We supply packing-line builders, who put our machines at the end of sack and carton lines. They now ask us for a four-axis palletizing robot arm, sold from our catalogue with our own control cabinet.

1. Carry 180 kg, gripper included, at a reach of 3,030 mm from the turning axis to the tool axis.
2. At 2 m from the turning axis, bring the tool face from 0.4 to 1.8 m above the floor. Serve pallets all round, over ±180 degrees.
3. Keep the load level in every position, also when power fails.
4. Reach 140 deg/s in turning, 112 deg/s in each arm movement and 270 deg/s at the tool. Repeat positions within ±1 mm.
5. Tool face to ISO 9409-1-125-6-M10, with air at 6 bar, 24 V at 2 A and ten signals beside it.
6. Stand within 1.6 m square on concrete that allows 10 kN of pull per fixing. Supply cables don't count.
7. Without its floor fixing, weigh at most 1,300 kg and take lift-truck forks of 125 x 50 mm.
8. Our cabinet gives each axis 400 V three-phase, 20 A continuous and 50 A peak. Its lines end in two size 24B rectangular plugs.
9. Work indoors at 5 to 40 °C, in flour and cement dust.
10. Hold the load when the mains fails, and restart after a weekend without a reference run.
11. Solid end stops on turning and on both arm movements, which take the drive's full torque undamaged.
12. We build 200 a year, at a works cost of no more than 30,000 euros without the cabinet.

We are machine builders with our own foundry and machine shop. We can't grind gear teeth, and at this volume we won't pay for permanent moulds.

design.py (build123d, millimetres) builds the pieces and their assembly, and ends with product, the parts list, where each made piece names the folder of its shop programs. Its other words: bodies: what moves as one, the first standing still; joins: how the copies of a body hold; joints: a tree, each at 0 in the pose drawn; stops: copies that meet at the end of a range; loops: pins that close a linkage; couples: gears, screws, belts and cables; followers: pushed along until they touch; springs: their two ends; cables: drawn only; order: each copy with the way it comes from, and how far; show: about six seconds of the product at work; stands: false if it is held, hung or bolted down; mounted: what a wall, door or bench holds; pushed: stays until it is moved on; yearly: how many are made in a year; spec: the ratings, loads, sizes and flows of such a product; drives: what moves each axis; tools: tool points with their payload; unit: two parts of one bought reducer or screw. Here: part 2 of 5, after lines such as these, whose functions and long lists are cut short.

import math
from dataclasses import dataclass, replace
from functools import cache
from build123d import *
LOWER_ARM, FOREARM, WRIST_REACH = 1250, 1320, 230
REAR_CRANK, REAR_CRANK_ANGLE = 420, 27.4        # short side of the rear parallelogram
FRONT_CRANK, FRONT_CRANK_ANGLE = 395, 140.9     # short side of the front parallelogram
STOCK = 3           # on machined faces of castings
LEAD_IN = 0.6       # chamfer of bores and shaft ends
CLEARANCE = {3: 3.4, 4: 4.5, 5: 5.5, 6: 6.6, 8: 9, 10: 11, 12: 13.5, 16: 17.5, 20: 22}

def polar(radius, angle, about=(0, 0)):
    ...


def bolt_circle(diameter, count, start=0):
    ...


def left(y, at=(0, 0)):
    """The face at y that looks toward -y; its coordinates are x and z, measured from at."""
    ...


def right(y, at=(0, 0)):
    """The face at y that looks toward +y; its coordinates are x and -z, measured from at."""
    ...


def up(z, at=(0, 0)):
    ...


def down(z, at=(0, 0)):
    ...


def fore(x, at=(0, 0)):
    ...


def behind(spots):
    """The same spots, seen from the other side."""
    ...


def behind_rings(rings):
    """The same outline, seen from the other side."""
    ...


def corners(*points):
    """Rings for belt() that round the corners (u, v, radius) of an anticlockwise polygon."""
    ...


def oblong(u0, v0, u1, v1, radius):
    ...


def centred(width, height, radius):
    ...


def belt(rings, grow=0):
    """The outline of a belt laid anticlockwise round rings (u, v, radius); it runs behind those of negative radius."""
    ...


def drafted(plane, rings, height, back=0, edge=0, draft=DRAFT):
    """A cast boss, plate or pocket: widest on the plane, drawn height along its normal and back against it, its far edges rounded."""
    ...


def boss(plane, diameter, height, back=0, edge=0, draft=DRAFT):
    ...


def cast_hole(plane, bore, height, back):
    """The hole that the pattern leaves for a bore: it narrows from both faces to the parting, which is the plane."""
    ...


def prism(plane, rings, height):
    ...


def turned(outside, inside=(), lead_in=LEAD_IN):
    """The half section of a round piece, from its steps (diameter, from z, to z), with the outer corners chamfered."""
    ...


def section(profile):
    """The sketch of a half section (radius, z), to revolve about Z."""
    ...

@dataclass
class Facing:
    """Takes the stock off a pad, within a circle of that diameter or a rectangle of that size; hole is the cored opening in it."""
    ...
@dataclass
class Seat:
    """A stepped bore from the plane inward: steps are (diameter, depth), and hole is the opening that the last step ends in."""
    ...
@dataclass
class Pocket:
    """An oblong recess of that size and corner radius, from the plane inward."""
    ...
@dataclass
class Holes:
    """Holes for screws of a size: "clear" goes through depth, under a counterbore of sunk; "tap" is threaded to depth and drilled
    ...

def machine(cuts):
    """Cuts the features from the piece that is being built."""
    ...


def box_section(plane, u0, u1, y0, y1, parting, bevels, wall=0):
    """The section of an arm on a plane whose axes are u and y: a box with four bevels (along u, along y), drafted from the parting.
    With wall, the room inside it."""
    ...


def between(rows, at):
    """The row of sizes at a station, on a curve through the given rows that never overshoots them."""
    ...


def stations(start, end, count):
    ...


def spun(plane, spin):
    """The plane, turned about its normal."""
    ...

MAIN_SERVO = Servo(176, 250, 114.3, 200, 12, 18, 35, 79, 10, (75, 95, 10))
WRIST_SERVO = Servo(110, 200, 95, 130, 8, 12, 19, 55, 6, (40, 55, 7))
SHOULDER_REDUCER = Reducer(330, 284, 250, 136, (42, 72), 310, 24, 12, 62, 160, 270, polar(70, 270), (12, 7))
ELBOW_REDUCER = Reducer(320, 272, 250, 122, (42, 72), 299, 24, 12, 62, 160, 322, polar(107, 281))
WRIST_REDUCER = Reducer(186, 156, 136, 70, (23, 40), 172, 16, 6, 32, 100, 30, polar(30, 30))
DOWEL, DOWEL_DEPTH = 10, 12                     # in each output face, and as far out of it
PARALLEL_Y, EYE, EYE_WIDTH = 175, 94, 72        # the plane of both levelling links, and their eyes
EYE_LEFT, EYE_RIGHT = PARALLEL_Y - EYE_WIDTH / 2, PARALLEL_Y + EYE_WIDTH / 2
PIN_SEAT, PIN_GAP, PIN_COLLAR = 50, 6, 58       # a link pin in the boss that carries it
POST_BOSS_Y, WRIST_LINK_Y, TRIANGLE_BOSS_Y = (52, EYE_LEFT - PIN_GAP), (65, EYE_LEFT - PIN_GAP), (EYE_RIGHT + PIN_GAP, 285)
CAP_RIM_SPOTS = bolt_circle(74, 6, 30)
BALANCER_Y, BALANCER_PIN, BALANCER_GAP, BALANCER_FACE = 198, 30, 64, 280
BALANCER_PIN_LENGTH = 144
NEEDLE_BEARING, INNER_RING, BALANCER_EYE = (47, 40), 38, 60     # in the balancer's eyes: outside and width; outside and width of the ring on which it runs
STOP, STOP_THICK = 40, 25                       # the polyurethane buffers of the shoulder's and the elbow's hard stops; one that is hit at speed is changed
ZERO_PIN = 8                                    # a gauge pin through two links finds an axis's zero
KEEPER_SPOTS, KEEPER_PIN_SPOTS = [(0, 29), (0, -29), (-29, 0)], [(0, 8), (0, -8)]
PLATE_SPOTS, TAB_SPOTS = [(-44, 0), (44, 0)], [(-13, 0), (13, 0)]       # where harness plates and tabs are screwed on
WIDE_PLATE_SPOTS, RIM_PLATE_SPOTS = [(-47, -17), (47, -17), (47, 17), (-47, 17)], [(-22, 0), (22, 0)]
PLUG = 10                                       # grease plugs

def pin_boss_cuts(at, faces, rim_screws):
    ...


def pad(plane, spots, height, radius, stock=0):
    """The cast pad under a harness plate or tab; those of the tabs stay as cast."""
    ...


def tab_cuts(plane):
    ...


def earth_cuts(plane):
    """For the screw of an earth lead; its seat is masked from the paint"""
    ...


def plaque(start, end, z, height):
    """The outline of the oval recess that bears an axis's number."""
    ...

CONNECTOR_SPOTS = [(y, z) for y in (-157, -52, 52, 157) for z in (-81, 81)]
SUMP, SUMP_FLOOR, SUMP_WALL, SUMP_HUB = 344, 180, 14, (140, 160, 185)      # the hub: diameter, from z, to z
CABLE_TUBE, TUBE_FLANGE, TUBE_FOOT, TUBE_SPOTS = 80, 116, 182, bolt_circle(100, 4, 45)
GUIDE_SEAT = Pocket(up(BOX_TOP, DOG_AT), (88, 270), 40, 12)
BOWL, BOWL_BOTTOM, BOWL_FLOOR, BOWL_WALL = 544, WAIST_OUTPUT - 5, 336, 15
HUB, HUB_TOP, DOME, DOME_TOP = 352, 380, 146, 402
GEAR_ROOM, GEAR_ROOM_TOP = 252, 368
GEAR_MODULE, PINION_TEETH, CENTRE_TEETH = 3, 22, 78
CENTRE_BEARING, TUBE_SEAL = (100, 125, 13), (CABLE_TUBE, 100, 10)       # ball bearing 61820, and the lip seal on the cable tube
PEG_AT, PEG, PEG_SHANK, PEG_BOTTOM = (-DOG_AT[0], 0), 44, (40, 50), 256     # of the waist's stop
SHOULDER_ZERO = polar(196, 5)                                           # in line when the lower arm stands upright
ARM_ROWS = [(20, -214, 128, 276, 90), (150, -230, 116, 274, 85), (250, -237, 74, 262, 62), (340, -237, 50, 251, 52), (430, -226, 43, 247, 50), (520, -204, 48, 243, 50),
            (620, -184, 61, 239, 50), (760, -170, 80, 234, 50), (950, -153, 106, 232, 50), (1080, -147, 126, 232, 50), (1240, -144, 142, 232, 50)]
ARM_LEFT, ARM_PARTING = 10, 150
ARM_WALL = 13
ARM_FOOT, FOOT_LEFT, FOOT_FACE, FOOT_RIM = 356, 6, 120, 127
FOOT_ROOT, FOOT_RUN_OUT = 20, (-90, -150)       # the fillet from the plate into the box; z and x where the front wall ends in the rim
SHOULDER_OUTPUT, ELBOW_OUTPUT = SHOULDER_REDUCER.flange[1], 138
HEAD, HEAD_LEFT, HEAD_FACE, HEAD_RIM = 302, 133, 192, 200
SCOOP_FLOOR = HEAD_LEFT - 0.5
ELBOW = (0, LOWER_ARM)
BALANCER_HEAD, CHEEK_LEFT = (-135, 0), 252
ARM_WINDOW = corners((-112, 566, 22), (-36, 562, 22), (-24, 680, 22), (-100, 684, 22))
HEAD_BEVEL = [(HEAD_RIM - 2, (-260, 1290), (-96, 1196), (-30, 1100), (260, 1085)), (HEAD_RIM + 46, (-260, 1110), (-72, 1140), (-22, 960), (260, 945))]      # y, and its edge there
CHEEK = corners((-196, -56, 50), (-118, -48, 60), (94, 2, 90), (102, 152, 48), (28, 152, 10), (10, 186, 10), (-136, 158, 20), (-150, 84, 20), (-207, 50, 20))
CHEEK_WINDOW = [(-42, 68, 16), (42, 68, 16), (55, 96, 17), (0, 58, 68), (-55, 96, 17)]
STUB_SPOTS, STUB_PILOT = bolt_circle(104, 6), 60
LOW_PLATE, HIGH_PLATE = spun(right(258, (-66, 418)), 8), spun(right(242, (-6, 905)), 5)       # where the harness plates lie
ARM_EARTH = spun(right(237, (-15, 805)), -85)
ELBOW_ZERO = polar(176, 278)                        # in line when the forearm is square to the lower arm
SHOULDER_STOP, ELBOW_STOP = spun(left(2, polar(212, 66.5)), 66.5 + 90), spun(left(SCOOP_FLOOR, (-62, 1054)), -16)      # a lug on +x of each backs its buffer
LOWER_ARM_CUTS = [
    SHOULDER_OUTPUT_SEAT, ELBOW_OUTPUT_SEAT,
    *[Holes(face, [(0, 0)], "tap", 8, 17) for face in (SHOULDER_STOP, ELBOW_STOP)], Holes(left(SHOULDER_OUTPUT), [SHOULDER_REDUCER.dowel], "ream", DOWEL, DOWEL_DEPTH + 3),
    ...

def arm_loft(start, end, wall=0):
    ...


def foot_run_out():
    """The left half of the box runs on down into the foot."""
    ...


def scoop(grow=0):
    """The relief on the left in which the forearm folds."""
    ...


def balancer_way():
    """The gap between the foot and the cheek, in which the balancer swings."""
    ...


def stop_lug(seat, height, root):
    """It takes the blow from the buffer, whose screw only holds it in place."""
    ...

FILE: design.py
@cache
def lower_arm_skin():
    with BuildPart() as arm:
        add(arm_loft(ARM_ROWS[0][0], ARM_ROWS[-1][0]))
        add(foot_run_out())
        add(scoop(), mode=Mode.SUBTRACT)
        bevel = [belt(corners(*[(*point, 12) for point in edge], (260, 1500, 10), (-260, 1500, 10))).moved(left(y).location) for y, *edge in HEAD_BEVEL]
        add(Solid.make_loft(bevel, ruled=True), mode=Mode.SUBTRACT)
        add(drafted(left(HEAD_RIM + 40), corners((54, 1076, 6), (92, 1004, 6), (122, 1136, 6)), 64, draft=2), mode=Mode.SUBTRACT)
        add(balancer_way(), mode=Mode.SUBTRACT)
        add(boss(left(ARM_PARTING, ELBOW), HEAD, ARM_PARTING - HEAD_LEFT, HEAD_RIM - ARM_PARTING, edge=4))
        add(boss(left(HEAD_RIM + 40, ELBOW), HEAD - 14, HEAD_RIM + 40 - HEAD_FACE - STOCK, edge=3, draft=10), mode=Mode.SUBTRACT)
        add(boss(left(FOOT_RIM - 8), ARM_FOOT + 3, FOOT_RIM - 8 - FOOT_LEFT, 8, edge=3, draft=1))
        recess = boss(left(FOOT_FACE + FOOT_ROOT), ARM_FOOT - 19, FOOT_ROOT, edge=3, draft=20)
        add(recess & balancer_way().moved(Location((0, FOOT_FACE - FOOT_RIM + 1, -3))), mode=Mode.SUBTRACT)
        # the cheek and the two bosses of the balancer's pin
        add(drafted(right(CHEEK_LEFT - 1), behind_rings(CHEEK), BALANCER_FACE + STOCK - CHEEK_LEFT + 1, edge=5, draft=4))
        add(boss(right(FOOT_FACE - 8, BALANCER_HEAD), 84, BALANCER_Y - BALANCER_GAP / 2 - FOOT_FACE + 8, edge=3, draft=3))
        add(boss(left(CHEEK_LEFT + 2, BALANCER_HEAD), 80, CHEEK_LEFT + 2 - BALANCER_Y - BALANCER_GAP / 2, edge=3, draft=3))
        # the lugs of the hard stops, the rib under the head, the zero marks' pads and the pads of the harness plates
        for start, end, inner, y in ((59, 90, 186, SHOULDER_STOP.origin.Y), (75, 99, 190, -30)):
            middle = (start + end) / 2
            lug = [(inner, start, 4), (inner + 46, start + 1, 8), (inner + 52, middle, 150), (inner + 46, end - 1, 8), (inner, end, 4), (inner + 5, middle, 150)]
            add(drafted(left(80), corners(*[(*polar(radius, angle), r) for radius, angle, r in lug]), 80 - y, edge=2, draft=1))
        add(drafted(left(-31), [(*polar(radius, 85), 3.5) for radius in (180, 250)], 0, 4, draft=15), mode=Mode.SUBTRACT)
        add([stop_lug(SHOULDER_STOP, 30, 79), stop_lug(ELBOW_STOP, STOP_THICK - 3, 3)])
        add([drafted(left(HEAD_LEFT + 4), [(92, 1008, 9), (76, 1078, 9)], 64, edge=3, draft=2), drafted(left(40), [(*polar(190, 130), 17), (*polar(190, 122), 17)], 36, edge=3, draft=3),
             drafted(left(ARM_PARTING), oblong(30, 455, 56, 485, 6), 14, 14, edge=3), pad(LOW_PLATE, WIDE_PLATE_SPOTS, 20, 12, STOCK), pad(HIGH_PLATE, PLATE_SPOTS, 44, 15, STOCK),
             drafted(left(82), [(*polar(170, 5), 15), (*SHOULDER_ZERO, 14)], 82 - FOOT_LEFT, edge=2), boss(ARM_EARTH.offset(-10), 24, 10, edge=2)])
        add([drafted(left(ARM_LEFT - 1), plaque(-135, -43, 297, 41), 0, 3, draft=20), drafted(left(SCOOP_FLOOR - 1), plaque(-104, -20, 998, 38), 0, 3, draft=20)], mode=Mode.SUBTRACT)
        # the skirt round the reducer
        add(boss(left(FOOT_LEFT - 20), SHOULDER_REDUCER.outside + 10, 0, SHOULDER_OUTPUT - 5 - FOOT_LEFT + 20, edge=5, draft=1), mode=Mode.SUBTRACT)
    return arm.part


@cache
def lower_arm_room():
    """The box's room with its openings."""
    with BuildPart() as room:
        add(arm_loft(200, 985, ARM_WALL))
        add(scoop(ARM_WALL), mode=Mode.SUBTRACT)
        add([prism(HIGH_PLATE.offset(-32), [(*spot, 19) for spot in PLATE_SPOTS], 40), boss(ARM_EARTH, 26, 0, 24)], mode=Mode.SUBTRACT)
        add(prism(left(ARM_LEFT + 30), ARM_WINDOW, 60))
        add([prism(up(50), oblong(-165, 130, -55, 210, 25), 170), prism(left(215), corners((-196, 104, 10), (-158, 104, 10), (-72, 178, 10), (-72, 225, 6), (-196, 225, 6)), 150),
             prism(left(222), oblong(-90, 146, 46, 220, 12), 132),
             prism(left(187), corners((-118, 960, 10), (38, 960, 10), (38, 1084, 10), (-60, 1092, 30), (-118, 1124, 10)), 39) - prism(ELBOW_STOP.offset(-28), oblong(-22, -22, 64, 22, 10), 30)])
    return room.part


def cheek_opening():
    """The foot's screws are driven through it."""
    opening = prism(left(BALANCER_FACE + 20), CHEEK_WINDOW, BALANCER_FACE + 20 - FOOT_FACE - 0.5)
    return opening.fillet(5, opening.faces().sort_by(Axis.Y)[0].edges())


@cache
def lower_arm_casting():
    return lower_arm_skin() - lower_arm_room() - cheek_opening()


def make_lower_arm():
    with BuildPart() as arm:
        add(lower_arm_casting())
        machine(LOWER_ARM_CUTS)
    return arm.part


# ================================================================ forearm (it runs along -x from the elbow)
# x, bottom z, top z, left y, right y, lower bevel
FOREARM_ROWS = [(-1310, -45, 45, -44, 44, 9), (-1200, -54, 55, -45, 45, 12), (-950, -64, 76, -48, 50, 22), (-700, -75, 98, -51, 60, 32), (-500, -87, 116, -53, 70, 30),
                (-320, -106, 133, -55, 80, 18), (-180, -134, 146, -56, 100, 11), (-30, -160, 160, -56, 116, 9)]
FOREARM_PARTING, FOREARM_WALL = 4, 9
FOREARM_HUB, HUB_LEFT, HUB_RIGHT, ELBOW_MOTOR_Y = 336, -68, 122, -76
TIP, TIP_HALF, WRIST_PIN = (-FOREARM, 0), 48, 45
FOREARM_WINDOWS = [oblong(-498, 12, -394, 76, 12), oblong(-882, 2, -818, 46, 9)]
WINDOW_FACE, WINDOW_SPOTS = 79, [(x, z) for x in (-470, -422) for z in (2, 86)]
TIP_LAND = corners((-FOREARM, -40, 6), (-1200, -42, 3), (-1256, -6, 20), (-1260, 24, 20), (-1230, 42, 3), (-FOREARM, 40, 6))       # on both sides, within the wrist's fork
BLOCK_AT, BLOCK, BLOCK_SPOTS, BLOCK_SHOULDER = right(68, (-1160, 45)), (56, 36), [(-11, 0), (11, 0)], 14
BLOCK_SEAT = Pocket(Plane(BLOCK_AT.location * Pos(0, -10, BLOCK_SHOULDER)), (130, BLOCK[1] + 20), 11, BLOCK_SHOULDER)      # open on three sides
# The nose under the tip meets a bridge in the cup when the forearm has risen by RISE_STOP, 22 degrees short of the dead centre. The front link still has a lever
# of 149 there: the peak torque is 59 kN in it with the load and 74 without. The wrist's right bearing is sized for that
RISE_STOP, BRIDGE_ANGLE, NOSE_REACH = 17, 168, 91
NOSE = corners(*[(*polar(radius, BRIDGE_ANGLE + RISE_STOP + angle, TIP), 3) for radius, angle in ((36, 0), (NOSE_REACH, 0), (NOSE_REACH - 1, 14), (64, 56), (40, 90))])
TAB_DIP = 30        # the last clamp aims the sleeve under the wrist's pivot, so that its loop stays wide when the forearm hangs lowest
FOREARM_STAY, FOREARM_TAB = spun(left(-62, (-310, 64)), -32), spun(left(-56, (-1105, 20)), 90 + TAB_DIP)

ELBOW_MOTOR_SEAT = MAIN_SERVO.seat(spun(left(ELBOW_MOTOR_Y), 45))
ELBOW_CASE_Y = ELBOW_OUTPUT - ELBOW_REDUCER.flange[1]
ELBOW_SEAT = Seat(right(HUB_RIGHT), [(ELBOW_REDUCER.outside + 4, HUB_RIGHT - ELBOW_CASE_Y), (ELBOW_REDUCER.case, HUB_RIGHT - ELBOW_CASE_Y + 46)], hole=ELBOW_REDUCER.case - 6)
ELBOW_PLUG_HOLES = Holes(spun(left(HUB_LEFT + 12), 45), [(-112, 0), (112, 0)], "tap through", PLUG, 18)
FOREARM_CUTS = [
    Facing(ELBOW_MOTOR_SEAT.plane, 250), ELBOW_MOTOR_SEAT, Holes(ELBOW_MOTOR_SEAT.plane, MAIN_SERVO.spots(), "tap", 12, 25, drilled=29), ELBOW_PLUG_HOLES,
    Facing(left(-TIP_HALF, TIP), 112), *tab_cuts(FOREARM_STAY), *tab_cuts(FOREARM_TAB), Holes(left(FOREARM_PARTING - 30), [ELBOW_ZERO], "ream", ZERO_PIN, 42),
    Facing(ELBOW_SEAT.plane, FOREARM_HUB + 6, ELBOW_REDUCER.outside), ELBOW_SEAT, Holes(right(ELBOW_CASE_Y), ELBOW_REDUCER.spots(), "tap", 12, 24),
    Facing(right(TIP_HALF, TIP), 112), Seat(right(TIP_HALF, TIP), [(WRIST_PIN, 2 * TIP_HALF + 1)]),
    Facing(right(WINDOW_FACE, (-446, 44)), (140, 124)), Holes(right(WINDOW_FACE), behind(WINDOW_SPOTS), "tap", 6, 9),
    BLOCK_SEAT, Holes(BLOCK_AT, BLOCK_SPOTS, "tap", 8, 17), Holes(right(126, (-208, 14)), [(0, 0)], "tap", 10, 16)]


def forearm_loft(start, end, wall=0):
    sections = []
    for x in stations(start, end, 14):
        _, bottom, top, near, far, bevel = between(FOREARM_ROWS, x)
        plane = Plane((x, 0, 0), x_dir=(0, 0, 1), z_dir=(-1, 0, 0))
        sections.append(box_section(plane, bottom, top, near, far, FOREARM_PARTING, [(bevel, 0.7 * bevel + 2), (9, 9), (9, 9), (bevel, 0.7 * bevel + 2)], wall))
    return Solid.make_loft(sections)


def forearm_hub():
    """With the motor's pad between four pockets, a ramp down to the beam, and the boss of the zero pin on its rim."""
    parting = FOREARM_PARTING
    with BuildPart() as hub:
        add(boss(left(parting), FOREARM_HUB + 4, 0, HUB_RIGHT + STOCK - parting, draft=1))
        add(drafted(left(parting), [(0, 0, FOREARM_HUB / 2 + 2), (-112, 136, 14), (-112, -128, 14)], parting - HUB_LEFT, edge=8, draft=1))
        add(Solid.extrude(Face(Wire.make_polygon([(x, y, -200) for x, y in ((-102, HUB_LEFT - 1), (-140, HUB_LEFT - 1), (-140, HUB_LEFT + 17))])), (0, 0, 400)), mode=Mode.SUBTRACT)
        add(drafted(spun(left(HUB_LEFT + 13), 45), oblong(-95, -95, 95, 95, 24), HUB_LEFT + 13 - ELBOW_MOTOR_Y + STOCK, draft=10))
        add([drafted(spun(left(HUB_LEFT - 1), angle), oblong(96, -46, 130, 46, 6), 0, 13, edge=2, draft=6) for angle in (45, 135, 225, 315)], mode=Mode.SUBTRACT)
        add(drafted(left(parting), [(*polar(172, 278), 16)], 30, 10, edge=4, draft=3))
    return hub.part


@cache
def forearm_skin():
    parting = FOREARM_PARTING
    with BuildPart() as arm:
        add(forearm_loft(FOREARM_ROWS[0][0], FOREARM_ROWS[-1][0]))
        add(forearm_hub())
        # the tip, the stop lugs, the frame of the right window and the pads of the harness
        add([boss(left(parting, TIP), 106, TIP_HALF + STOCK + parting, TIP_HALF + STOCK - parting, edge=2),
             drafted(right(60), behind_rings(corners((-258, 44, 18), (-230, -34, 18), (-150, -14, 18), (-164, 76, 18))), 66, edge=3, draft=3),
             drafted(right(parting), behind_rings(oblong(-1196, 2, -1112, 63, 10)), BLOCK_SEAT.plane.origin.Y - parting, edge=3, draft=3) - BLOCK_SEAT.cored(),
             drafted(left(parting), NOSE, 44, 36, draft=1), drafted(left(parting), TIP_LAND, TIP_HALF - 0.5 + parting, TIP_HALF - 0.5 - parting, draft=1),
             drafted(right(50), behind_rings(oblong(-508, -9, -384, 97, 18)), WINDOW_FACE + STOCK - 50, draft=3), *[pad(tab, TAB_SPOTS, 20, 11) for tab in (FOREARM_STAY, FOREARM_TAB)]])
        add(cast_hole(left(parting, TIP), WRIST_PIN, TIP_HALF + STOCK + parting, TIP_HALF + STOCK - parting), mode=Mode.SUBTRACT)
    return arm.part


@cache
def forearm_room():
    """The beam's hollow with its two windows."""
    with BuildPart() as room:
        add(forearm_loft(-1235, -80, FOREARM_WALL) - boss(left(-100), FOREARM_HUB - 2, 0, 300, draft=0))
        add([prism(tab.offset(-21), [(*spot, 15) for spot in TAB_SPOTS], 30) for tab in (FOREARM_STAY, FOREARM_TAB)], mode=Mode.SUBTRACT)
        add(prism(right(30), behind_rings(FOREARM_WINDOWS[0]), 80))
        add(prism(left(-20), FOREARM_WINDOWS[1], 60))
    return room.part


@cache
def forearm_gear_room():
    return ELBOW_SEAT.cored(62, above=25) + ELBOW_MOTOR_SEAT.cored(40, above=25)


@cache
def forearm_casting():
    return forearm_skin() - forearm_room() - forearm_gear_room()


def make_forearm():
    with BuildPart() as arm:
        add(forearm_casting())
        machine(FOREARM_CUTS)
    return arm.part


# ================================================================ levelling links and triangle
CAGE_ROOM = 4       # a tapered roller bearing's cage stands proud of its cup


@dataclass(frozen=True)
class Eye:
    """A pivot on two tapered roller bearings, packed with grease for life."""
    width: float
    bearing: tuple
    seal: tuple
    lip: float
    cover: float
    thick: float
    circle: float
    screw: int
    end_spots: tuple
    end_screw: int
    cage: tuple     # the ring that stays free beside the bearing's small end, CAGE_ROOM deep

    def spots(self):
        return bolt_circle(self.circle, 6, 30)

    def seat(self, face):
        return Seat(face, [(self.bearing[1], self.width - self.lip), (self.seal[1], self.width - 4), (self.seal[0] + 5, self.width + 1)])

    def cuts(self, outer, inner):
        return [Facing(outer, self.cover + 30), Facing(inner, self.cover + 30), self.seat(outer), Holes(outer, self.spots(), "tap", self.screw, 2 * self.screw + 3)]


LINK_EYE = Eye(EYE_WIDTH, (35, 62, 18), (45, 55, 6), 14, 92, 7, 77, 6, ((0, 0), *bolt_circle(22, 4)), 5, (41, 54))             # bearings 32007
ELBOW_EYE = Eye(104, (45, 75, 24), (52, 68, 8), 12, 116, 10, 95, 8, ((0, 0), *bolt_circle(29, 3, 90)), 8, (52, 67))          # its outer bearing is a 33009


def eye_cuts(at, opens_left):
    return LINK_EYE.cuts(*(left(EYE_LEFT, at), right(EYE_RIGHT, at))[::1 if opens_left else -1])


def eye_blank(at):
    return boss(left(PARALLEL_Y, at), EYE + 2, EYE_WIDTH / 2 + STOCK, EYE_WIDTH / 2 + STOCK, edge=2)


def eye_hole(at):
    return cast_hole(left(PARALLEL_Y, at), LINK_EYE.seal[0] + 5, EYE_WIDTH / 2 + STOCK, EYE_WIDTH / 2 + STOCK)


def pockets(rings, y0, y1, depth, edge=6):
    """A recess on each face of a flat casting."""
    return [drafted(left(y0 - 1), rings, 0, depth + 1, edge=edge, draft=10), drafted(left(y1 + 1), rings, depth + 1, edge=edge, draft=10)]


REAR_LINK_THICK, REAR_LINK_WEB = 48, 14
REAR_LINK_OUTLINE = corners((-38, 6, 8), (42, -14, 8), (216, LOWER_ARM / 2, 2080), (42, LOWER_ARM + 14, 8), (-38, LOWER_ARM - 6, 8), (98, LOWER_ARM / 2, 2500))
REAR_LINK_POCKETS = [corners((-6, 96, 28), (54, 80, 28), (112, 320, 1900), (120, 556, 30), (55, 558, 30), (47, 326, 1900))]
REAR_LINK_POCKETS.append([(u, LOWER_ARM - v, r) for u, v, r in REAR_LINK_POCKETS[0][::-1]])
REAR_LINK_CUTS = eye_cuts((0, 0), False) + eye_cuts(ELBOW, True)


@cache
def rear_link_casting():
    half = REAR_LINK_THICK / 2
    with BuildPart() as link:
        add(drafted(left(PARALLEL_Y), REAR_LINK_OUTLINE, half, half, edge=4, draft=2))
        for rings in REAR_LINK_POCKETS:
            add(pockets(rings, PARALLEL_Y - half, PARALLEL_Y + half, half - REAR_LINK_WEB / 2), mode=Mode.SUBTRACT)
        add([eye_blank((0, 0)), eye_blank(ELBOW)])
        add([eye_hole((0, 0)), eye_hole(ELBOW)], mode=Mode.SUBTRACT)
    return link.part


def make_rear_link():
    with BuildPart() as link:
        add(rear_link_casting())
        machine(REAR_LINK_CUTS)
    return link.part

FRONT_LINK_WIDTH, FRONT_LINK_THICK, FRONT_LINK_WEB = 54, 38, 14
FRONT_POCKETS, FRONT_POCKET_PITCH, FRONT_POCKET = 5, 226, (206, 33)
FRONT_LINK_CUTS = eye_cuts((0, 0), True) + eye_cuts(TIP, False)


@cache
def front_link_casting():
    half, side = FRONT_LINK_THICK / 2, FRONT_LINK_WIDTH / 2
    reach, radius = (FRONT_POCKET[0] - FRONT_POCKET[1]) / 2, FRONT_POCKET[1] / 2
    with BuildPart() as link:
        add(drafted(left(PARALLEL_Y), oblong(-FOREARM, -side, 0, side, 8), half, half, edge=4, draft=2))
        for k in range(FRONT_POCKETS):
            x = -FOREARM / 2 + FRONT_POCKET_PITCH * (k - (FRONT_POCKETS - 1) / 2)
            add(pockets([(x - reach, 0, radius), (x + reach, 0, radius)], PARALLEL_Y - half, PARALLEL_Y + half, half - FRONT_LINK_WEB / 2, 5), mode=Mode.SUBTRACT)
        for x, way in ((0, -1), (-FOREARM, 1)):
            neck = [box_section(Plane((x + way * s, 0, 0), x_dir=(0, 0, 1), z_dir=(-1, 0, 0)), -w, w, PARALLEL_Y - t, PARALLEL_Y + t, PARALLEL_Y, [(6, 6)] * 4)
                    for s, w, t in ((14, 44, 32), (60, 35, 26), (100, side - 1, half - 1))]
            add([Solid.make_loft(neck, ruled=True), eye_blank((x, 0))])
            add(eye_hole((x, 0)), mode=Mode.SUBTRACT)
    return link.part


def make_front_link():
    with BuildPart() as link:
        add(front_link_casting())
        machine(FRONT_LINK_CUTS)
    return link.part


REAR_END, FRONT_END = polar(REAR_CRANK, REAR_CRANK_ANGLE), polar(FRONT_CRANK, FRONT_CRANK_ANGLE)
TRIANGLE_FACES, TRIANGLE_HUB, TRIANGLE_HUB_LEFT, TRIANGLE_RECESS = (237, 277), 138, 218, 12
TRIANGLE_HUB_RIGHT = TRIANGLE_HUB_LEFT + ELBOW_EYE.width
TRIANGLE_OUTLINE = [(-20, 2, 56), (*REAR_END, 45), (95, 1002, -800), (*FRONT_END, 46)]
TRIANGLE_WINDOW = corners((-150, 170, 8), (8, 72, 90), (205, 134, 7), (20, 143, 1000))
TRIANGLE_POCKETS = [corners((62, 70, 14), (92, 6, 14), (322, 126, 14), (304, 160, 14)), corners((-68, 22, 14), (-34, 72, 14), (-246, 212, 14), (-272, 184, 14)),
                    corners((44, 163, 11), (220, 156, 60), (284, 176, 11), (274, 203, 11), (160, 189, 500), (44, 189, 11)),
                    corners((2, 163, 11), (4, 190, 11), (-110, 207, 500), (-226, 243, 11), (-238, 216, 11), (-120, 182, 500))]
TRIANGLE_TAB = spun(right(287, (-165, 156)), 188)
TRIANGLE_EARTH = spun(right(281, (-160, 120)), -90)
# The links pull beside the hub, so its bearings stand back to back as in a wheel, with a 33212 on their side: 180 of its 236 kN when a stop at the wrist is hit
HUB_BEARING, HUB_SEAL, HUB_CAGE = (60, 110, 38), (80, 110, 10), 94
HUB_CUP = ELBOW_EYE.lip + HUB_BEARING[2]
HUB_SEATS = [Seat(right(TRIANGLE_HUB_RIGHT), [(ELBOW_EYE.bearing[1], CAGE_ROOM + ELBOW_EYE.bearing[2]), (ELBOW_EYE.cage[1], ELBOW_EYE.width - HUB_CUP - CAGE_ROOM)]),
             Seat(left(TRIANGLE_HUB_LEFT), [(HUB_BEARING[1], HUB_CUP), (HUB_CAGE, HUB_CUP + CAGE_ROOM + 1)])]
TRIANGLE_CUTS = [*[cut for seat in HUB_SEATS for cut in (Facing(seat.plane, TRIANGLE_HUB + 8, seat.steps[0][0] - 10), seat)], Holes(HUB_SEATS[0].plane, ELBOW_EYE.spots(), "tap", 8, 19),
                 *pin_boss_cuts(REAR_END, TRIANGLE_BOSS_Y, False), *pin_boss_cuts(FRONT_END, TRIANGLE_BOSS_Y, False), *tab_cuts(TRIANGLE_TAB), *earth_cuts(TRIANGLE_EARTH)]


@cache
def triangle_skin():
    y0, y1 = TRIANGLE_FACES
    parting, half = (y0 + y1) / 2, (y1 - y0) / 2
    with BuildPart() as triangle:
        add(drafted(left(parting), TRIANGLE_OUTLINE, half, half, edge=4, draft=2))
        add([drafted(left(y0 - 1), TRIANGLE_WINDOW, 0, half + 1, draft=3), drafted(left(y1 + 1), TRIANGLE_WINDOW, half + 1, draft=3)], mode=Mode.SUBTRACT)
        for rings in TRIANGLE_POCKETS:
            add(pockets(rings, y0, y1, TRIANGLE_RECESS, 4), mode=Mode.SUBTRACT)
        add(boss(left(parting), TRIANGLE_HUB, parting - TRIANGLE_HUB_LEFT + STOCK, draft=2))
        add(boss(right(parting), TRIANGLE_HUB, TRIANGLE_HUB_RIGHT + STOCK - parting, draft=8))
        for end in (REAR_END, FRONT_END):
            add(boss(left(parting, end), EYE + 2, parting - TRIANGLE_BOSS_Y[0] + STOCK, TRIANGLE_BOSS_Y[1] - parting + STOCK, edge=2))
            add(cast_hole(left(parting, end), PIN_SEAT, parting - TRIANGLE_BOSS_Y[0] + STOCK, TRIANGLE_BOSS_Y[1] - parting + STOCK), mode=Mode.SUBTRACT)
        add([pad(TRIANGLE_TAB, TAB_SPOTS, TRIANGLE_TAB.origin.Y - parting, 11), pad(TRIANGLE_EARTH, [(0, 0)], TRIANGLE_EARTH.origin.Y - parting, 11)])
    return triangle.part


@cache
def triangle_core():
    """The hub's rough bore"""
    return HUB_SEATS[0].cored(10, above=STOCK) + HUB_SEATS[1].cored(above=STOCK)


@cache
def triangle_casting():
    return triangle_skin() - triangle_core()


def make_triangle():
    with BuildPart() as triangle:
        add(triangle_casting())
        machine(TRIANGLE_CUTS)
    return triangle.part


# ================================================================ wrist housing (its origin is the wrist pivot)
CUP_AT, CUP, CUP_BOTTOM, CUP_TOP, CUP_WALL, CUP_FLOOR = (-WRIST_REACH, 0), 200, -42, 58, 10, 20
WRIST_CASE_Z, WRIST_MOTOR_Z, MOTOR_SEAT = -75, 15, 150
WRIST_OUTPUT = WRIST_CASE_Z - WRIST_REDUCER.flange[1]
WRIST_BOSS, WRIST_BOSS_Y, FRAME_Y = 108, (TIP_HALF + 5, 108), (62, 104)
WRIST_BEARING, WRIST_SEAL, WRIST_SEAL_DEPTH = (WRIST_PIN, 75, 24), (55, 68, 8), 46      # tapered roller bearing 33009
WRIST_CAP_SPOTS = bolt_circle(88, 6, 30)
# Left and right: boss, bearing, depth of the seal's seat, and the cap's screws. On the link's side sits a 33209, good for 143 kN: the forearm's upper stop puts 134 on it
WRIST_SIDES = [(WRIST_BOSS, WRIST_BEARING, WRIST_SEAL_DEPTH, WRIST_CAP_SPOTS), (118, (WRIST_PIN, 85, 32), 52, bolt_circle(98, 6, 30))]
FRAME_OUTLINE = corners((-208, -34, 24), (-10, -34, 10), (-10, 48, 10), (-84, 66, 60), (-288, 268, 10), (-338, 226, 10))
FRAME_PANEL = corners((-194, -12, 12), (-62, -12, 12), (-276, 214, 8), (-306, 190, 8))
FRAME_WINDOW = corners((-186, 2, 10), (-96, 2, 14), (-224, 140, 20), (-242, 100, 30))
WRIST_TAB = left(-107, (-186, -24))
AIR_AT, AIR_EAR = polar(120, 218, CUP_AT), 16
GRIPPER_AT, GRIPPER_EAR, SOCKET_HOLE = polar(126, 196, CUP_AT), 8, 22.5     # the socket for the gripper's signals
FRAME_RIBS, RIB_Y = [((-72, 24, 8), (-280, 240, 12)), ((-209, -8, 7), (-320, 208, 8))], (FRAME_Y[1] + 2, 128)       # along both edges; they rise toward the link's boss
CUP_PLUG = right(CUP / 2 + 3, (-233, -29))      # a tapped boss for a gripper's bracket, which a plug keeps clean
FORK_ROOT = -NOSE_REACH - 6
BRIDGE = corners((FORK_ROOT - 17, -26, 2), (FORK_ROOT, -26, 2), (*polar(FORK_ROOT / math.cos(math.radians(BRIDGE_ANGLE)), BRIDGE_ANGLE), 3), (*polar(64, BRIDGE_ANGLE), 2),
                 (-64, 22, 3), (-79, 52, 4), (FORK_ROOT - 17, 52, 4))

WRIST_SEAT = Seat(down(CUP_BOTTOM, CUP_AT), [(MOTOR_SEAT, CUP_FLOOR + 2)])
WRIST_FACES = [left(-WRIST_BOSS_Y[1]), right(WRIST_BOSS_Y[1])]
WRIST_BEARING_SEATS = [Seat(face, [(size[1], size[2] + 11), (WRIST_SEAL[1], depth), (WRIST_SEAL[0] + 5, 57)]) for face, (_, size, depth, _) in zip(WRIST_FACES, WRIST_SIDES)]
WRIST_CUTS = [
    Facing(WRIST_SEAT.plane, CUP - 2, MOTOR_SEAT - 10), WRIST_SEAT, Holes(WRIST_SEAT.plane, WRIST_REDUCER.spots(), "tap", 6, 12),
    *[cut for seat, (width, _, _, spots) in zip(WRIST_BEARING_SEATS, WRIST_SIDES) for cut in (Facing(seat.plane, width + 8), seat, Holes(seat.plane, spots, "tap", 6, 15))],
    *pin_boss_cuts(FRONT_END, WRIST_LINK_Y, True), *tab_cuts(WRIST_TAB), Holes(down(CUP_BOTTOM + 2, AIR_AT), [(0, 0)], "tap through", 12, AIR_EAR),
    Holes(down(CUP_BOTTOM + 2, GRIPPER_AT), [(0, 0)], "drill", SOCKET_HOLE, GRIPPER_EAR + 1), Holes(CUP_PLUG, [(0, 0)], "tap", PLUG, 13)]


def frame_rib(low, high):
    """From low to high, which are (x, z, half its width)."""
    rib = drafted(left(FRAME_Y[1] - 4), [low, high], 0, RIB_Y[1] - FRAME_Y[1] + 8, draft=6)
    start, end = (Vector(x, y, z) for (x, z, _), y in zip((low, high), RIB_Y))
    rib = rib.split(Plane(start, z_dir=(end - start).cross(Vector(0, 1, 0)).cross(end - start)), Keep.BOTTOM)
    return rib.fillet(1.5, rib.faces().sort_by(Axis.Y)[-1].edges())


@cache
def wrist_casting():
    radius, (inner, outer), bottom = CUP / 2, WRIST_BOSS_Y, CUP_BOTTOM + 2
    with BuildPart() as wrist:
        # the cup, whose wall rises at the front to meet the frame
        add(prism(up(bottom), [(*CUP_AT, radius), (-24, 11 - radius, 8), (-24, radius - 11, 8)], 200))
        with BuildSketch(Plane.YZ.offset(-400)):
            Polygon((-120, CUP_TOP), (-30, CUP_TOP), (58, 150), (120, 150), (120, 300), (-120, 300), align=None)
        extrude(amount=130, mode=Mode.SUBTRACT)
        with BuildSketch(left(120)):
            Polygon((-272, CUP_TOP), (-110, CUP_TOP), (0, 44), (0, 300), (-272, 300), align=None)
        extrude(amount=240, mode=Mode.SUBTRACT)
        add(boss(up(bottom + 2, CUP_AT), WRIST_REDUCER.outside + 6, 0, 4 + STOCK))
        add(prism(up(CUP_BOTTOM + CUP_FLOOR), [(*CUP_AT, radius - CUP_WALL), (-72, 23 - radius, 10), (-72, radius - 23, 10)], 200), mode=Mode.SUBTRACT)
        add(prism(up(bottom - 1), oblong(FORK_ROOT, -inner - 1, 20, inner + 1, 8), 200), mode=Mode.SUBTRACT)
        add(prism(left(radius - 16), BRIDGE, CUP - 32))
        add(prism(left(3.5 - radius), plaque(-152, -85, -13, 23), 6), mode=Mode.SUBTRACT)
        # the frame on the right, with its stop lug, panel, ribs and window
        add(drafted(left(FRAME_Y[0] + 6), FRAME_OUTLINE, 6, FRAME_Y[1] - FRAME_Y[0] - 6, edge=4, draft=2))
        add(drafted(left(FRAME_Y[0] + 8), corners((-91, 64, 4), (-122, 148, 6), (-182, 148, 4)), 6, 20, edge=3, draft=2))
        add(drafted(left(FRAME_Y[1] + 1), FRAME_PANEL, 7, edge=3, draft=20), mode=Mode.SUBTRACT)
        add([*(frame_rib(*ends) for ends in FRAME_RIBS), boss(CUP_PLUG.offset(-12), 21, 12, edge=1.5)])
        add(drafted(left(FRAME_Y[1] + 1), FRAME_WINDOW, FRAME_Y[1] - FRAME_Y[0] + 8, draft=2), mode=Mode.SUBTRACT)
        add(boss(up(CUP_BOTTOM + CUP_FLOOR + 0.5, CUP_AT), MOTOR_SEAT + 14, 76, edge=6, draft=0), mode=Mode.SUBTRACT)
        add([boss(face.offset(inner - outer), width + 2, outer - inner + STOCK, edge=2, draft=1) for face, (width, *_) in zip(WRIST_FACES, WRIST_SIDES)])
        add(boss(left(FRAME_Y[0] + 8, FRONT_END), EYE + 4, FRAME_Y[0] + 8 - WRIST_LINK_Y[0] + STOCK + 1, WRIST_LINK_Y[1] + STOCK - FRAME_Y[0] - 8, edge=2, draft=1))
        add([pad(WRIST_TAB, TAB_SPOTS, 17, 11), drafted(up(bottom), [(*AIR_AT, 14), (*polar(84, 218, CUP_AT), 15)], AIR_EAR, edge=2),
             drafted(up(bottom), [(*GRIPPER_AT, 19), (*polar(78, 196, CUP_AT), 20)], GRIPPER_EAR, edge=2)])
        add([WRIST_SEAT.cored(10, above=10), boss(left(0), WRIST_SEAL[0] - 2, 120, 120, draft=0), boss(right(40, FRONT_END), PIN_SEAT - 2 * STOCK, 110, draft=0)], mode=Mode.SUBTRACT)
    return wrist.part


def make_wrist_housing():
    with BuildPart() as wrist:
        add(wrist_casting())
        machine(WRIST_CUTS)
    return wrist.part


# ================================================================ turned pieces: each is its steps (diameter, from z, to z), outside and inside, and its holes
@dataclass
class Round:
    outside: list
    inside: list = ()
    cuts: list = ()
    lead_in: float = LEAD_IN

    def profile(self):
        return turned(self.outside, self.inside, self.lead_in)


def lathe_piece(sizes):
    with BuildPart() as piece:
        revolve(section(sizes.profile()), Axis.Z)
        machine(sizes.cuts)
    return piece.part


FIT, PRESS = 0.05, 0.03                      # taken off a spigot, added to a pressed pin
SEAT_FIT, SLIP_FIT = 0.012, 0.015            # added to a journal (k6), taken off one that its bearing slides onto (g6)
CAP_THICK, CAP_SPOTS = 8, [(0, 0), *bolt_circle(34, 6, 30)]
SHIM = 0.5                                   # the pack in each pivot, picked to set the bearings' preload
SHIM_BORES = {62: 54, 75: 67, 85: 75}                # for each cup: they clear the cage
PRELOAD = 1                                  # the journal ends so far short of the floor of its retainer, which it centres
PILOT_PLAY = 0.15                            # of the retainer on the journal: room for the hardening to warp it, and half of what its lip seal allows


def link_pin(boss_length):
    """z = 0 is the eye's outer face. It is pressed in as far as its collar, and the cap on the far side holds it there"""
    eye, boss_face = LINK_EYE, -EYE_WIDTH - PIN_GAP
    shoulder, end = eye.lip - EYE_WIDTH, boss_face - boss_length
    return Round([(PIN_SEAT + PRESS, end, boss_face), (PIN_COLLAR, boss_face, boss_face + 4), (eye.seal[0], boss_face + 4, shoulder - CAGE_ROOM), (eye.cage[0], shoulder - CAGE_ROOM, shoulder),
                  (eye.bearing[0] + SEAT_FIT, shoulder, -PRELOAD)], (), [Holes(up(-PRELOAD), eye.end_spots, "tap", 5, 15), Holes(down(end), CAP_SPOTS, "tap", 6, 14)])


def spacer(eye):
    return Round([(eye.bearing[0] + 9, 0, eye.width - eye.lip - 4 - 2 * eye.bearing[2])], [(eye.bearing[0] + 0.2, 0, eye.width - eye.lip - 4 - 2 * eye.bearing[2])])


def retainer(eye):
    """Its nose fits over the journal and bears on the cone; the outer lip seal runs on its hardened and ground rim."""
    top = eye.thick - 1
    outside = [(eye.cage[0], -CAGE_ROOM, 0), (eye.seal[0], 0, top)] if eye.cage[0] < eye.seal[0] else [(eye.seal[0], -CAGE_ROOM, top)]
    return Round(outside, [(eye.bearing[0] + PILOT_PLAY, -CAGE_ROOM, 0), (0, 0, top)], [Holes(up(top), eye.end_spots, "clear", eye.end_screw, top)])


def ring_cover(eye):
    floor = eye.thick - 1 - eye.seal[2]
    return Round([(eye.bearing[1] - FIT, SHIM - CAGE_ROOM, 0), (eye.cover, 0, eye.thick)], [(eye.cage[1], SHIM - CAGE_ROOM, floor), (eye.seal[1], floor, eye.thick)],
                 [Holes(up(eye.thick), eye.spots(), "clear", eye.screw, eye.thick)])


LONG_PIN, SHORT_PIN = link_pin(POST_BOSS_Y[1] - POST_BOSS_Y[0]), link_pin(TRIANGLE_BOSS_Y[1] - TRIANGLE_BOSS_Y[0])
LINK_SPACER, LINK_RETAINER, LINK_COVER = spacer(LINK_EYE), retainer(LINK_EYE), ring_cover(LINK_EYE)
ELBOW_RETAINER, ELBOW_COVER = retainer(ELBOW_EYE), ring_cover(ELBOW_EYE)
PIN_CAP = Round([(LINK_EYE.cover, 0, CAP_THICK)], (), [Holes(up(CAP_THICK), CAP_SPOTS, "clear", 6, CAP_THICK)], 1.5)
PIN_FLANGE = Round([(LINK_EYE.cover, 0, CAP_THICK)], (), [Holes(up(CAP_THICK), CAP_SPOTS + CAP_RIM_SPOTS, "clear", 6, CAP_THICK)], 1.5)
STUB_FLANGE, STUB_SHOULDER, STUB_END = TRIANGLE_HUB_LEFT - HEAD_FACE - 3, TRIANGLE_HUB_LEFT - HEAD_FACE + ELBOW_EYE.lip, TRIANGLE_HUB_RIGHT - HEAD_FACE - PRELOAD
STUB_HOLES = Holes(up(STUB_FLANGE), STUB_SPOTS, "clear", 10, STUB_FLANGE, sunk=11)
STUB_NECK, STUB_JOURNAL = STUB_SHOULDER + HUB_BEARING[2] + 2, TRIANGLE_HUB_RIGHT - HEAD_FACE - HUB_SEATS[0].steps[0][1] - SHIM      # the retainer clamps the outer cone on a shim there
STUB_SHAFT = Round([(STUB_PILOT - FIT, -6, 0), (140, 0, STUB_FLANGE), (HUB_SEAL[0], STUB_FLANGE, STUB_SHOULDER), (HUB_BEARING[0] - SLIP_FIT, STUB_SHOULDER, STUB_NECK),
                    (ELBOW_EYE.cage[0], STUB_NECK, STUB_JOURNAL), (ELBOW_EYE.bearing[0] + SEAT_FIT, STUB_JOURNAL, STUB_END)], (),
                   [STUB_HOLES, Holes(up(STUB_END), ELBOW_EYE.end_spots, "tap", 8, 22)])
WRIST_BEARING_Y = [WRIST_BOSS_Y[1] - 8 - size[2] for _, size, *_ in WRIST_SIDES]
# Its journals slide through the forearm's bore. It goes in chilled, drawn by the thread in its end against the forearm's own boss, and the caps shut it in
WRIST_SHAFT_END = WRIST_BOSS_Y[1] - 4
WRIST_SHAFT = Round([(WRIST_PIN - SLIP_FIT, -WRIST_SHAFT_END, -TIP_HALF), (WRIST_PIN + PRESS, -TIP_HALF, TIP_HALF), (WRIST_PIN - SLIP_FIT, TIP_HALF, WRIST_SHAFT_END)], (),
                    [Holes(down(-WRIST_SHAFT_END), [(0, 0)], "tap", 16, 28)])
WRIST_SPACER, SHORT_WRIST_SPACER = (Round([(WRIST_SEAL[0], 0, y - TIP_HALF)], [(WRIST_PIN + 0.2, 0, y - TIP_HALF)]) for y in WRIST_BEARING_Y)
WRIST_CAP, WIDE_WRIST_CAP = (Round([(size[1] - FIT, SHIM - 8, 0), (width - 2, 0, 7)], [(SHIM_BORES[size[1]] + 1, SHIM - 8, -3), (0, -3, 7)], [Holes(up(7), spots, "clear", 6, 7)])
                             for width, size, _, spots in WRIST_SIDES)
BALANCER_SHAFT = Round([(BALANCER_PIN - 0.04, -BALANCER_PIN_LENGTH, 0)], (), [Holes(up(0), KEEPER_PIN_SPOTS, "tap", 6, 14)], 1)

THRUST_PLAY = 0.2       # between an eye of the balancer and each of the two rings that keep it in the middle of its fork
THRUST_RING = Round([(56, 0, (BALANCER_EYE - NEEDLE_BEARING[1]) / 2 - THRUST_PLAY)], [(INNER_RING + 0.2, 0, (BALANCER_EYE - NEEDLE_BEARING[1]) / 2 - THRUST_PLAY)], lead_in=0.3)
STOP_PEG = Round([(PEG, PEG_BOTTOM - BOWL_BOTTOM, 0), (PEG_SHANK[0] + PRESS, 0, PEG_SHANK[1])], lead_in=1)

# The cable tube stands still on the sump's hub, and the turntable's lip seal runs on its neck. A nylon bush lines each mouth
TUBE_BOTTOM, TUBE_TOP, TUBE_RING_Z, TUBE_BORE, TUBE_FLANGE_THICK = SUMP_HUB[1] - 2, DOME_TOP + 4, TUBE_FOOT - 12, 70, 8
TUBE_BUSH = (75, 68, 8)     # outside, bore, length
CABLE_GUIDE = Round([(CABLE_TUBE - FIT, TUBE_BOTTOM, TUBE_RING_Z - 1.4), (CABLE_TUBE - 3.2, TUBE_RING_Z - 1.4, TUBE_RING_Z + 1.4), (CABLE_TUBE - FIT, TUBE_RING_Z + 1.4, TUBE_FOOT),
                     (TUBE_FLANGE, TUBE_FOOT, TUBE_FOOT + TUBE_FLANGE_THICK), (CABLE_TUBE, TUBE_FOOT + TUBE_FLANGE_THICK, TUBE_TOP)],
                    [(TUBE_BUSH[0], TUBE_BOTTOM, TUBE_BOTTOM + TUBE_BUSH[2]), (TUBE_BORE, TUBE_BOTTOM + TUBE_BUSH[2], TUBE_TOP - TUBE_BUSH[2]), (TUBE_BUSH[0], TUBE_TOP - TUBE_BUSH[2], TUBE_TOP)],
                    [Holes(down(TUBE_FOOT), TUBE_SPOTS, "clear", 6, TUBE_FLANGE_THICK)], 1)

# The ring under the wrist cup holds the reducer below and the servo above
SEAT_PLUG_SPOTS = [(64, 0), (-64, 0)]
MOTOR_RING = Round([(WRIST_REDUCER.outside + 3, WRIST_CASE_Z, CUP_BOTTOM), (MOTOR_SEAT - FIT, CUP_BOTTOM, WRIST_MOTOR_Z)],
                   [(WRIST_REDUCER.case, WRIST_CASE_Z, WRIST_CASE_Z + 22), (138, WRIST_CASE_Z + 22, -40), (108, -40, -14), (WRIST_SERVO.seal[0] + 6, -14, WRIST_MOTOR_Z - 17),
                    (WRIST_SERVO.seal[1], WRIST_MOTOR_Z - 17, WRIST_MOTOR_Z - 6), (WRIST_SERVO.spigot, WRIST_MOTOR_Z - 6, WRIST_MOTOR_Z)],
                   [Holes(up(WRIST_MOTOR_Z), WRIST_SERVO.spots(), "tap", 8, 16), Holes(up(WRIST_MOTOR_Z), SEAT_PLUG_SPOTS, "tap", PLUG, 13, drilled=56),
                    Holes(down(WRIST_CASE_Z), WRIST_REDUCER.spots(), "clear", 6, CUP_BOTTOM - WRIST_CASE_Z),
                    Holes(fore(-(WRIST_REDUCER.outside + 3) / 2, (0, WRIST_CASE_Z + 12)), [(0, 0)], "ream", ZERO_PIN, 8)])       # in line with the tool flange's at zero
TOOL_FLANGE_THICK, TOOL_FACE, TOOL_SPOTS, TOOL_PILOT = 35, 160, bolt_circle(125, 6), 80         # ISO 9409-1-125-6-M10
WRIST_OUTPUT_SPOTS = bolt_circle(104, 12, 15)
TOOL_FLANGE_HOLES = Holes(down(-TOOL_FLANGE_THICK), WRIST_OUTPUT_SPOTS, "clear", 10, TOOL_FLANGE_THICK, sunk=20)
TOOL_FLANGE = Round([(TOOL_FACE, -TOOL_FLANGE_THICK, 4)], [(TOOL_PILOT, -TOOL_FLANGE_THICK, -22), (0, -22, 0), (WRIST_REDUCER.carrier + FIT, 0, 4)],
                    [TOOL_FLANGE_HOLES, Holes(down(-TOOL_FLANGE_THICK), TOOL_SPOTS, "tap", 10, 20), Holes(down(-TOOL_FLANGE_THICK), [polar(62.5, 30)], "ream", 10, 12),
                     Holes(down(-22), behind([WRIST_REDUCER.dowel]), "ream", DOWEL, 24), Holes(left(-TOOL_FACE / 2, (0, -12)), [(0, 0)], "ream", ZERO_PIN, 8)])

# the test load that the robot carries
LOAD_OUT, LOAD_DROP, LOAD_ARM_THICK, LOAD_BAR = 265, 195, 90, 48
LOAD_ARM_SPOTS, ADAPTER_SPOTS = [(a * 26, b * 20) for a in (-1, 1) for b in (-1, 1)], [spot for spot in TOOL_SPOTS if abs(spot[1]) > 1]
ADAPTER_THICK, ADAPTER_LONG = 18, 55
ADAPTER_ARM_HOLES = Holes(up(0), LOAD_ARM_SPOTS, "clear", 12, ADAPTER_LONG, sunk=25)
LOAD_ADAPTER = Round([(102, -ADAPTER_LONG, -ADAPTER_THICK), (150, -ADAPTER_THICK, 0)], (), [ADAPTER_ARM_HOLES, Holes(up(0), ADAPTER_SPOTS, "clear", 10, ADAPTER_THICK)])
DISC, DISC_THICK = 340, 42


def make_long_pin():
    return lathe_piece(LONG_PIN)


def make_short_pin():
    return lathe_piece(SHORT_PIN)


def make_link_spacer():
    return lathe_piece(LINK_SPACER)


def make_link_retainer():
    return lathe_piece(LINK_RETAINER)


def make_link_cover():
    return lathe_piece(LINK_COVER)


def make_pin_cap():
    return lathe_piece(PIN_CAP)


def make_pin_flange():
    return lathe_piece(PIN_FLANGE)


def make_stub_shaft():
    return lathe_piece(STUB_SHAFT)


def make_elbow_retainer():
    return lathe_piece(ELBOW_RETAINER)


def make_elbow_cover():
    return lathe_piece(ELBOW_COVER)


def make_wrist_shaft():
    return lathe_piece(WRIST_SHAFT)


def make_wrist_spacer():
    return lathe_piece(WRIST_SPACER)


def make_short_wrist_spacer():
    return lathe_piece(SHORT_WRIST_SPACER)


def make_wrist_cap():
    return lathe_piece(WRIST_CAP)


def make_wide_wrist_cap():
    return lathe_piece(WIDE_WRIST_CAP)


def make_balancer_pin():
    return lathe_piece(BALANCER_SHAFT)


def make_cable_tube():
    return lathe_piece(CABLE_GUIDE)


def make_thrust_ring():
    return lathe_piece(THRUST_RING)


def make_stop_peg():
    return lathe_piece(STOP_PEG)


def make_motor_ring():
    return lathe_piece(MOTOR_RING)


def make_tool_flange():
    return lathe_piece(TOOL_FLANGE)


def make_load_adapter():
    return lathe_piece(LOAD_ADAPTER)


LOAD_ARM_OUTLINE = corners((-46, STOCK, 2), (-46, -84, 30), (LOAD_OUT + 20, -LOAD_DROP - 66, 46), (LOAD_OUT + 62, -LOAD_DROP + 22, 46), (46, -30, 12), (46, STOCK, 2))
LOAD_ARM_CUTS = [Facing(up(0), (112, 110)), Holes(up(0), LOAD_ARM_SPOTS, "tap", 12, 24), Seat(left(-LOAD_ARM_THICK / 2, (LOAD_OUT, -LOAD_DROP)), [(LOAD_BAR + 1, LOAD_ARM_THICK + 1)])]


@cache
def load_arm_blank():
    return prism(left(LOAD_ARM_THICK / 2), LOAD_ARM_OUTLINE, LOAD_ARM_THICK)


def make_load_arm():
    with BuildPart() as arm:
        add(load_arm_blank())
        machine(LOAD_ARM_CUTS)
    return arm.part


# ================================================================ the waist's spur stage
BACKLASH = 0.15
GEAR_Z, GEAR_WIDTH = 338, 24
SUN_SPOTS, SUN_BORE, SUN_PILOT = bolt_circle(130, 6), CABLE_TUBE + 6, 96
CENTRE_GEAR_HOLES = Holes(up(GEAR_WIDTH), SUN_SPOTS, "clear", 8, GEAR_WIDTH, sunk=9)
CENTRE_GEAR = Round([(GEAR_MODULE * (CENTRE_TEETH + 2), 0, GEAR_WIDTH), (CENTRE_BEARING[0] + 7, GEAR_WIDTH, GEAR_ROOM_TOP - GEAR_Z), (CENTRE_BEARING[0] - SLIP_FIT, GEAR_ROOM_TOP - GEAR_Z, GEAR_ROOM_TOP - GEAR_Z + 12)],
                    [(SUN_PILOT, 0, 5), (SUN_BORE, 5, GEAR_ROOM_TOP - GEAR_Z + 12)], [CENTRE_GEAR_HOLES], 1)
PINION_Z, PINION_WIDTH, PINION_LENGTH, PINION_SUNK = GEAR_Z - 2, 28, 110, 18
PINION = Round([(GEAR_MODULE * (PINION_TEETH + 2), 0, PINION_WIDTH), (56, PINION_WIDTH, PINION_WIDTH + 22), (MAIN_SERVO.seal[0], PINION_WIDTH + 22, PINION_LENGTH)],
               [(43, 0, PINION_SUNK), (MAIN_SERVO.shaft + 0.02, PINION_SUNK, PINION_LENGTH)])
PINION_KEYWAY = MAIN_SERVO.shaft / 2 + 3.3      # DIN 6885, key 10 x 8
PINION_WASHER = Round([(42, 0, 5)], [(9, 0, 5)])


def tooth_gaps(teeth):
    """The gaps of an involute wheel of 20 degrees, with a tooth on +x."""
    pitch = GEAR_MODULE * teeth / 2
    base, root, tip = pitch * math.cos(math.radians(20)), pitch - 1.25 * GEAR_MODULE, pitch + GEAR_MODULE + 1
    involute = lambda r: math.tan(a := math.acos(min(base / r, 1))) - a
    half = lambda r: math.degrees((math.pi * GEAR_MODULE / 2 + BACKLASH) / (2 * pitch) - involute(pitch) + involute(r))
    radii = stations(max(base, root + 0.9), tip, 6)
    flanks = [[polar(r, side * half(r)) for r in radii] for side in (-1, 1)]
    feet = [polar(root, side * (half(radii[0]) - math.degrees(0.75 / root))) for side in (-1, 1)]
    edges = [Edge.make_spline([Vector(p) for p in flank]) for flank in flanks]
    edges += [Edge.make_line(flanks[0][-1], flanks[1][-1]), Edge.make_line(*feet)]
    for side, flank, foot in zip((-1, 1), flanks, feet):
        edges.append(Edge.make_tangent_arc(flank[0], Vector(polar(-1, side * half(radii[0]))), foot))
    gap = Face(Wire(edges))
    return [gap.rotate(Axis.Z, 360 * (k + 0.5) / teeth) for k in range(teeth)]


def make_centre_gear():
    with BuildPart() as gear:
        revolve(section(CENTRE_GEAR.profile()), Axis.Z)
        extrude(tooth_gaps(CENTRE_TEETH), amount=GEAR_WIDTH, dir=(0, 0, 1), mode=Mode.SUBTRACT)
        machine(CENTRE_GEAR.cuts)
    return gear.part


def make_pinion():
    with BuildPart() as pinion:
        revolve(section(PINION.profile()), Axis.Z)
        extrude(tooth_gaps(PINION_TEETH), amount=PINION_WIDTH, dir=(0, 0, 1), mode=Mode.SUBTRACT)
        with BuildSketch():
            Rectangle(PINION_KEYWAY, MAIN_SERVO.key, align=(Align.MIN, Align.CENTER))
        extrude(amount=PINION_LENGTH, mode=Mode.SUBTRACT)
    return pinion.part


def make_pinion_washer():
    return lathe_piece(PINION_WASHER)


# ================================================================ laser-cut pieces: outline, thickness, cut holes (x, y, diameter) and tapped holes
@dataclass
class Flat:
    rings: list
    thick: float
    holes: list
    tapped: list = ()
    tap: int = 4
    windows: list = ()


def laser_piece(sizes):
    with BuildPart() as piece:
        extrude(Face(belt(sizes.rings)), amount=sizes.thick, dir=(0, 0, 1))
        for x, y, diameter in [*sizes.holes, *((*spot, sizes.tap) for spot in sizes.tapped)]:
            with Locations((x, y, sizes.thick)):
                Hole(diameter / 2)
        for window in sizes.windows:
            extrude(Face(belt(window)), amount=sizes.thick, dir=(0, 0, 1), mode=Mode.SUBTRACT)
    return piece.part


CLAMP_SPOTS, PLATE_CLAMPS, TAB_CLAMP, RIM_CLAMP, STAY_CLAMPS = [(-29, 0), (29, 0)], (-56, 56), 56, 116, (34, 134)
HARNESS_PLATE = Flat(corners((-38, -68, 6), (38, -68, 6), (38, -20, 6), (58, -10, 9), (58, 10, 9), (38, 20, 6), (38, 68, 6), (-38, 68, 6), (-38, 20, 6), (-58, 10, 9), (-58, -10, 9), (-38, -20, 6)),
                     4, [(*spot, 9) for spot in PLATE_SPOTS], [(x, y) for x, _ in CLAMP_SPOTS for y in PLATE_CLAMPS])
WIDE_PLATE_CLAMPS = (-48, 66)
WIDE_PLATE = Flat(corners((-46, -76, 28), (46, -76, 28), (46, -34, 4), (58, -30, 6), (58, 30, 6), (46, 34, 4), (46, 86, 6), (-46, 86, 6), (-46, 34, 4), (-58, 30, 6), (-58, -30, 6), (-46, -34, 4)),
                  4, [(*spot, 9) for spot in WIDE_PLATE_SPOTS], [(x, y) for x, _ in CLAMP_SPOTS for y in WIDE_PLATE_CLAMPS])
RIM_PLATE = Flat(corners((-59, -37, 4), (-15, -37, 8), (0, -54, 10), (59, -54, 32), (59, 10, 6), (-59, 10, 6)), 4,
                 [*((*spot, 6.6) for spot in RIM_PLATE_SPOTS), (30, -44, 5)], windows=[oblong(11, -36, 17, -17, 2)])        # it stands between the bowl and the sleeve, and takes a cable tie
HARNESS_TAB = Flat(corners((-28, -12, 10), (28, -12, 10), (28, 30, 8), (38, 40, 6), (38, 68, 6), (-38, 68, 6), (-38, 40, 6), (-28, 30, 8)),
                   4, [(*spot, 6.6) for spot in TAB_SPOTS], [(x, TAB_CLAMP) for x, _ in CLAMP_SPOTS])
RIM_TAB = Flat(corners((-26, -12, 10), (26, -12, 10), (20, RIM_CLAMP + 40, 6), (-20, RIM_CLAMP + 40, 6)), 6, [(*spot, 6.6) for spot in TAB_SPOTS], [(0, RIM_CLAMP + x) for x, _ in CLAMP_SPOTS])
RIM_FORK = Flat(corners((-26, -12, 10), (26, -12, 10), (26, 12, 10), (11, 40, 20), (11, 168, 2), (4, 168, 2), (4, 148, 3), (-4, 148, 3), (-4, 168, 2), (-11, 168, 2), (-11, 40, 20), (-26, 12, 10)),
                4, [(*spot, 6.6) for spot in TAB_SPOTS])
HARNESS_STAY = Flat(corners((-26, -12, 10), (26, -12, 10), (38, 20, 8), (38, 146, 6), (-38, 146, 6), (-38, 20, 8)), 6, [(*spot, 6.6) for spot in TAB_SPOTS], [(x, y) for x, _ in CLAMP_SPOTS for y in STAY_CLAMPS])
KEEPER = Flat(corners((9, -44, 5), (9, 44, 5), (-38, 34, 33), (-38, -34, 33)), 6, [(*spot, 6.6) for spot in KEEPER_SPOTS + KEEPER_PIN_SPOTS])
HOOD_SPOTS, HOOD_SCREWS, SOCKET_SPOT = [(-104, 0), (-24, 0)], [(a * 16, b * 65) for a in (-1, 1) for b in (-1, 1)], (40, 44)       # size 24B housings
EARTH_SPOT, SHELF_AT, SHELF_SPOTS = (100, 44), (22, -33), [(0, -9), (0, 9)]
BOARD_AT, BOARD, BOARD_SPOTS = (90, -22), (90, 64), [(a * 39, b * 26) for a in (-1, 1) for b in (-1, 1)]
# The board hangs behind a lid, so that its cell is changed from outside, with the mains on
LID_WINDOW, LID_SPOTS = (BOARD[0] + 6, BOARD[1] + 6), [(a * 36, b * 41) for a in (-1, 1) for b in (-1, 1)]
BATTERY_LID = Flat(centred(116, 94, 6), 4, [*((*spot, CLEARANCE[4]) for spot in LID_SPOTS), *((*spot, CLEARANCE[3]) for spot in BOARD_SPOTS)])

CONNECTOR_PLATE = Flat(oblong(-170, -92, 170, 92, 8), 4, [(*spot, 6.6) for spot in (*CONNECTOR_SPOTS, EARTH_SPOT, *((SHELF_AT[0], SHELF_AT[1] + y) for _, y in SHELF_SPOTS))] + [(*SOCKET_SPOT, SOCKET_HOLE)],
                       [(x + a, y + b) for x, y in HOOD_SPOTS for a, b in HOOD_SCREWS] + [(BOARD_AT[0] + x, BOARD_AT[1] + y) for x, y in LID_SPOTS], 4,
                       [oblong(x - 17.5, y - 54, x + 17.5, y + 54, 3) for x, y in HOOD_SPOTS] + [[(BOARD_AT[0] + x, BOARD_AT[1] + y, radius) for x, y, radius in centred(*LID_WINDOW, 3)]])


def make_harness_plate():
    return laser_piece(HARNESS_PLATE)


def make_wide_plate():
    return laser_piece(WIDE_PLATE)


def make_rim_plate():
    return laser_piece(RIM_PLATE)


def make_harness_tab():
    return laser_piece(HARNESS_TAB)


def make_rim_tab():
    return laser_piece(RIM_TAB)


def make_rim_fork():
    return laser_piece(RIM_FORK)


def make_harness_stay():
    return laser_piece(HARNESS_STAY)


def make_keeper():
    return laser_piece(KEEPER)


def make_connector_plate():
    return laser_piece(CONNECTOR_PLATE)


def make_battery_lid():
    return laser_piece(BATTERY_LID)


BLOCK_OUTLINE = centred(*BLOCK, 4)
BLOCK_HOLES = Holes(up(STOP_THICK), BLOCK_SPOTS, "clear", 8, STOP_THICK, sunk=9)
GUIDE_OUTLINE = [(u, v, radius - 0.3) for u, v, radius in GUIDE_SEAT.rings()]
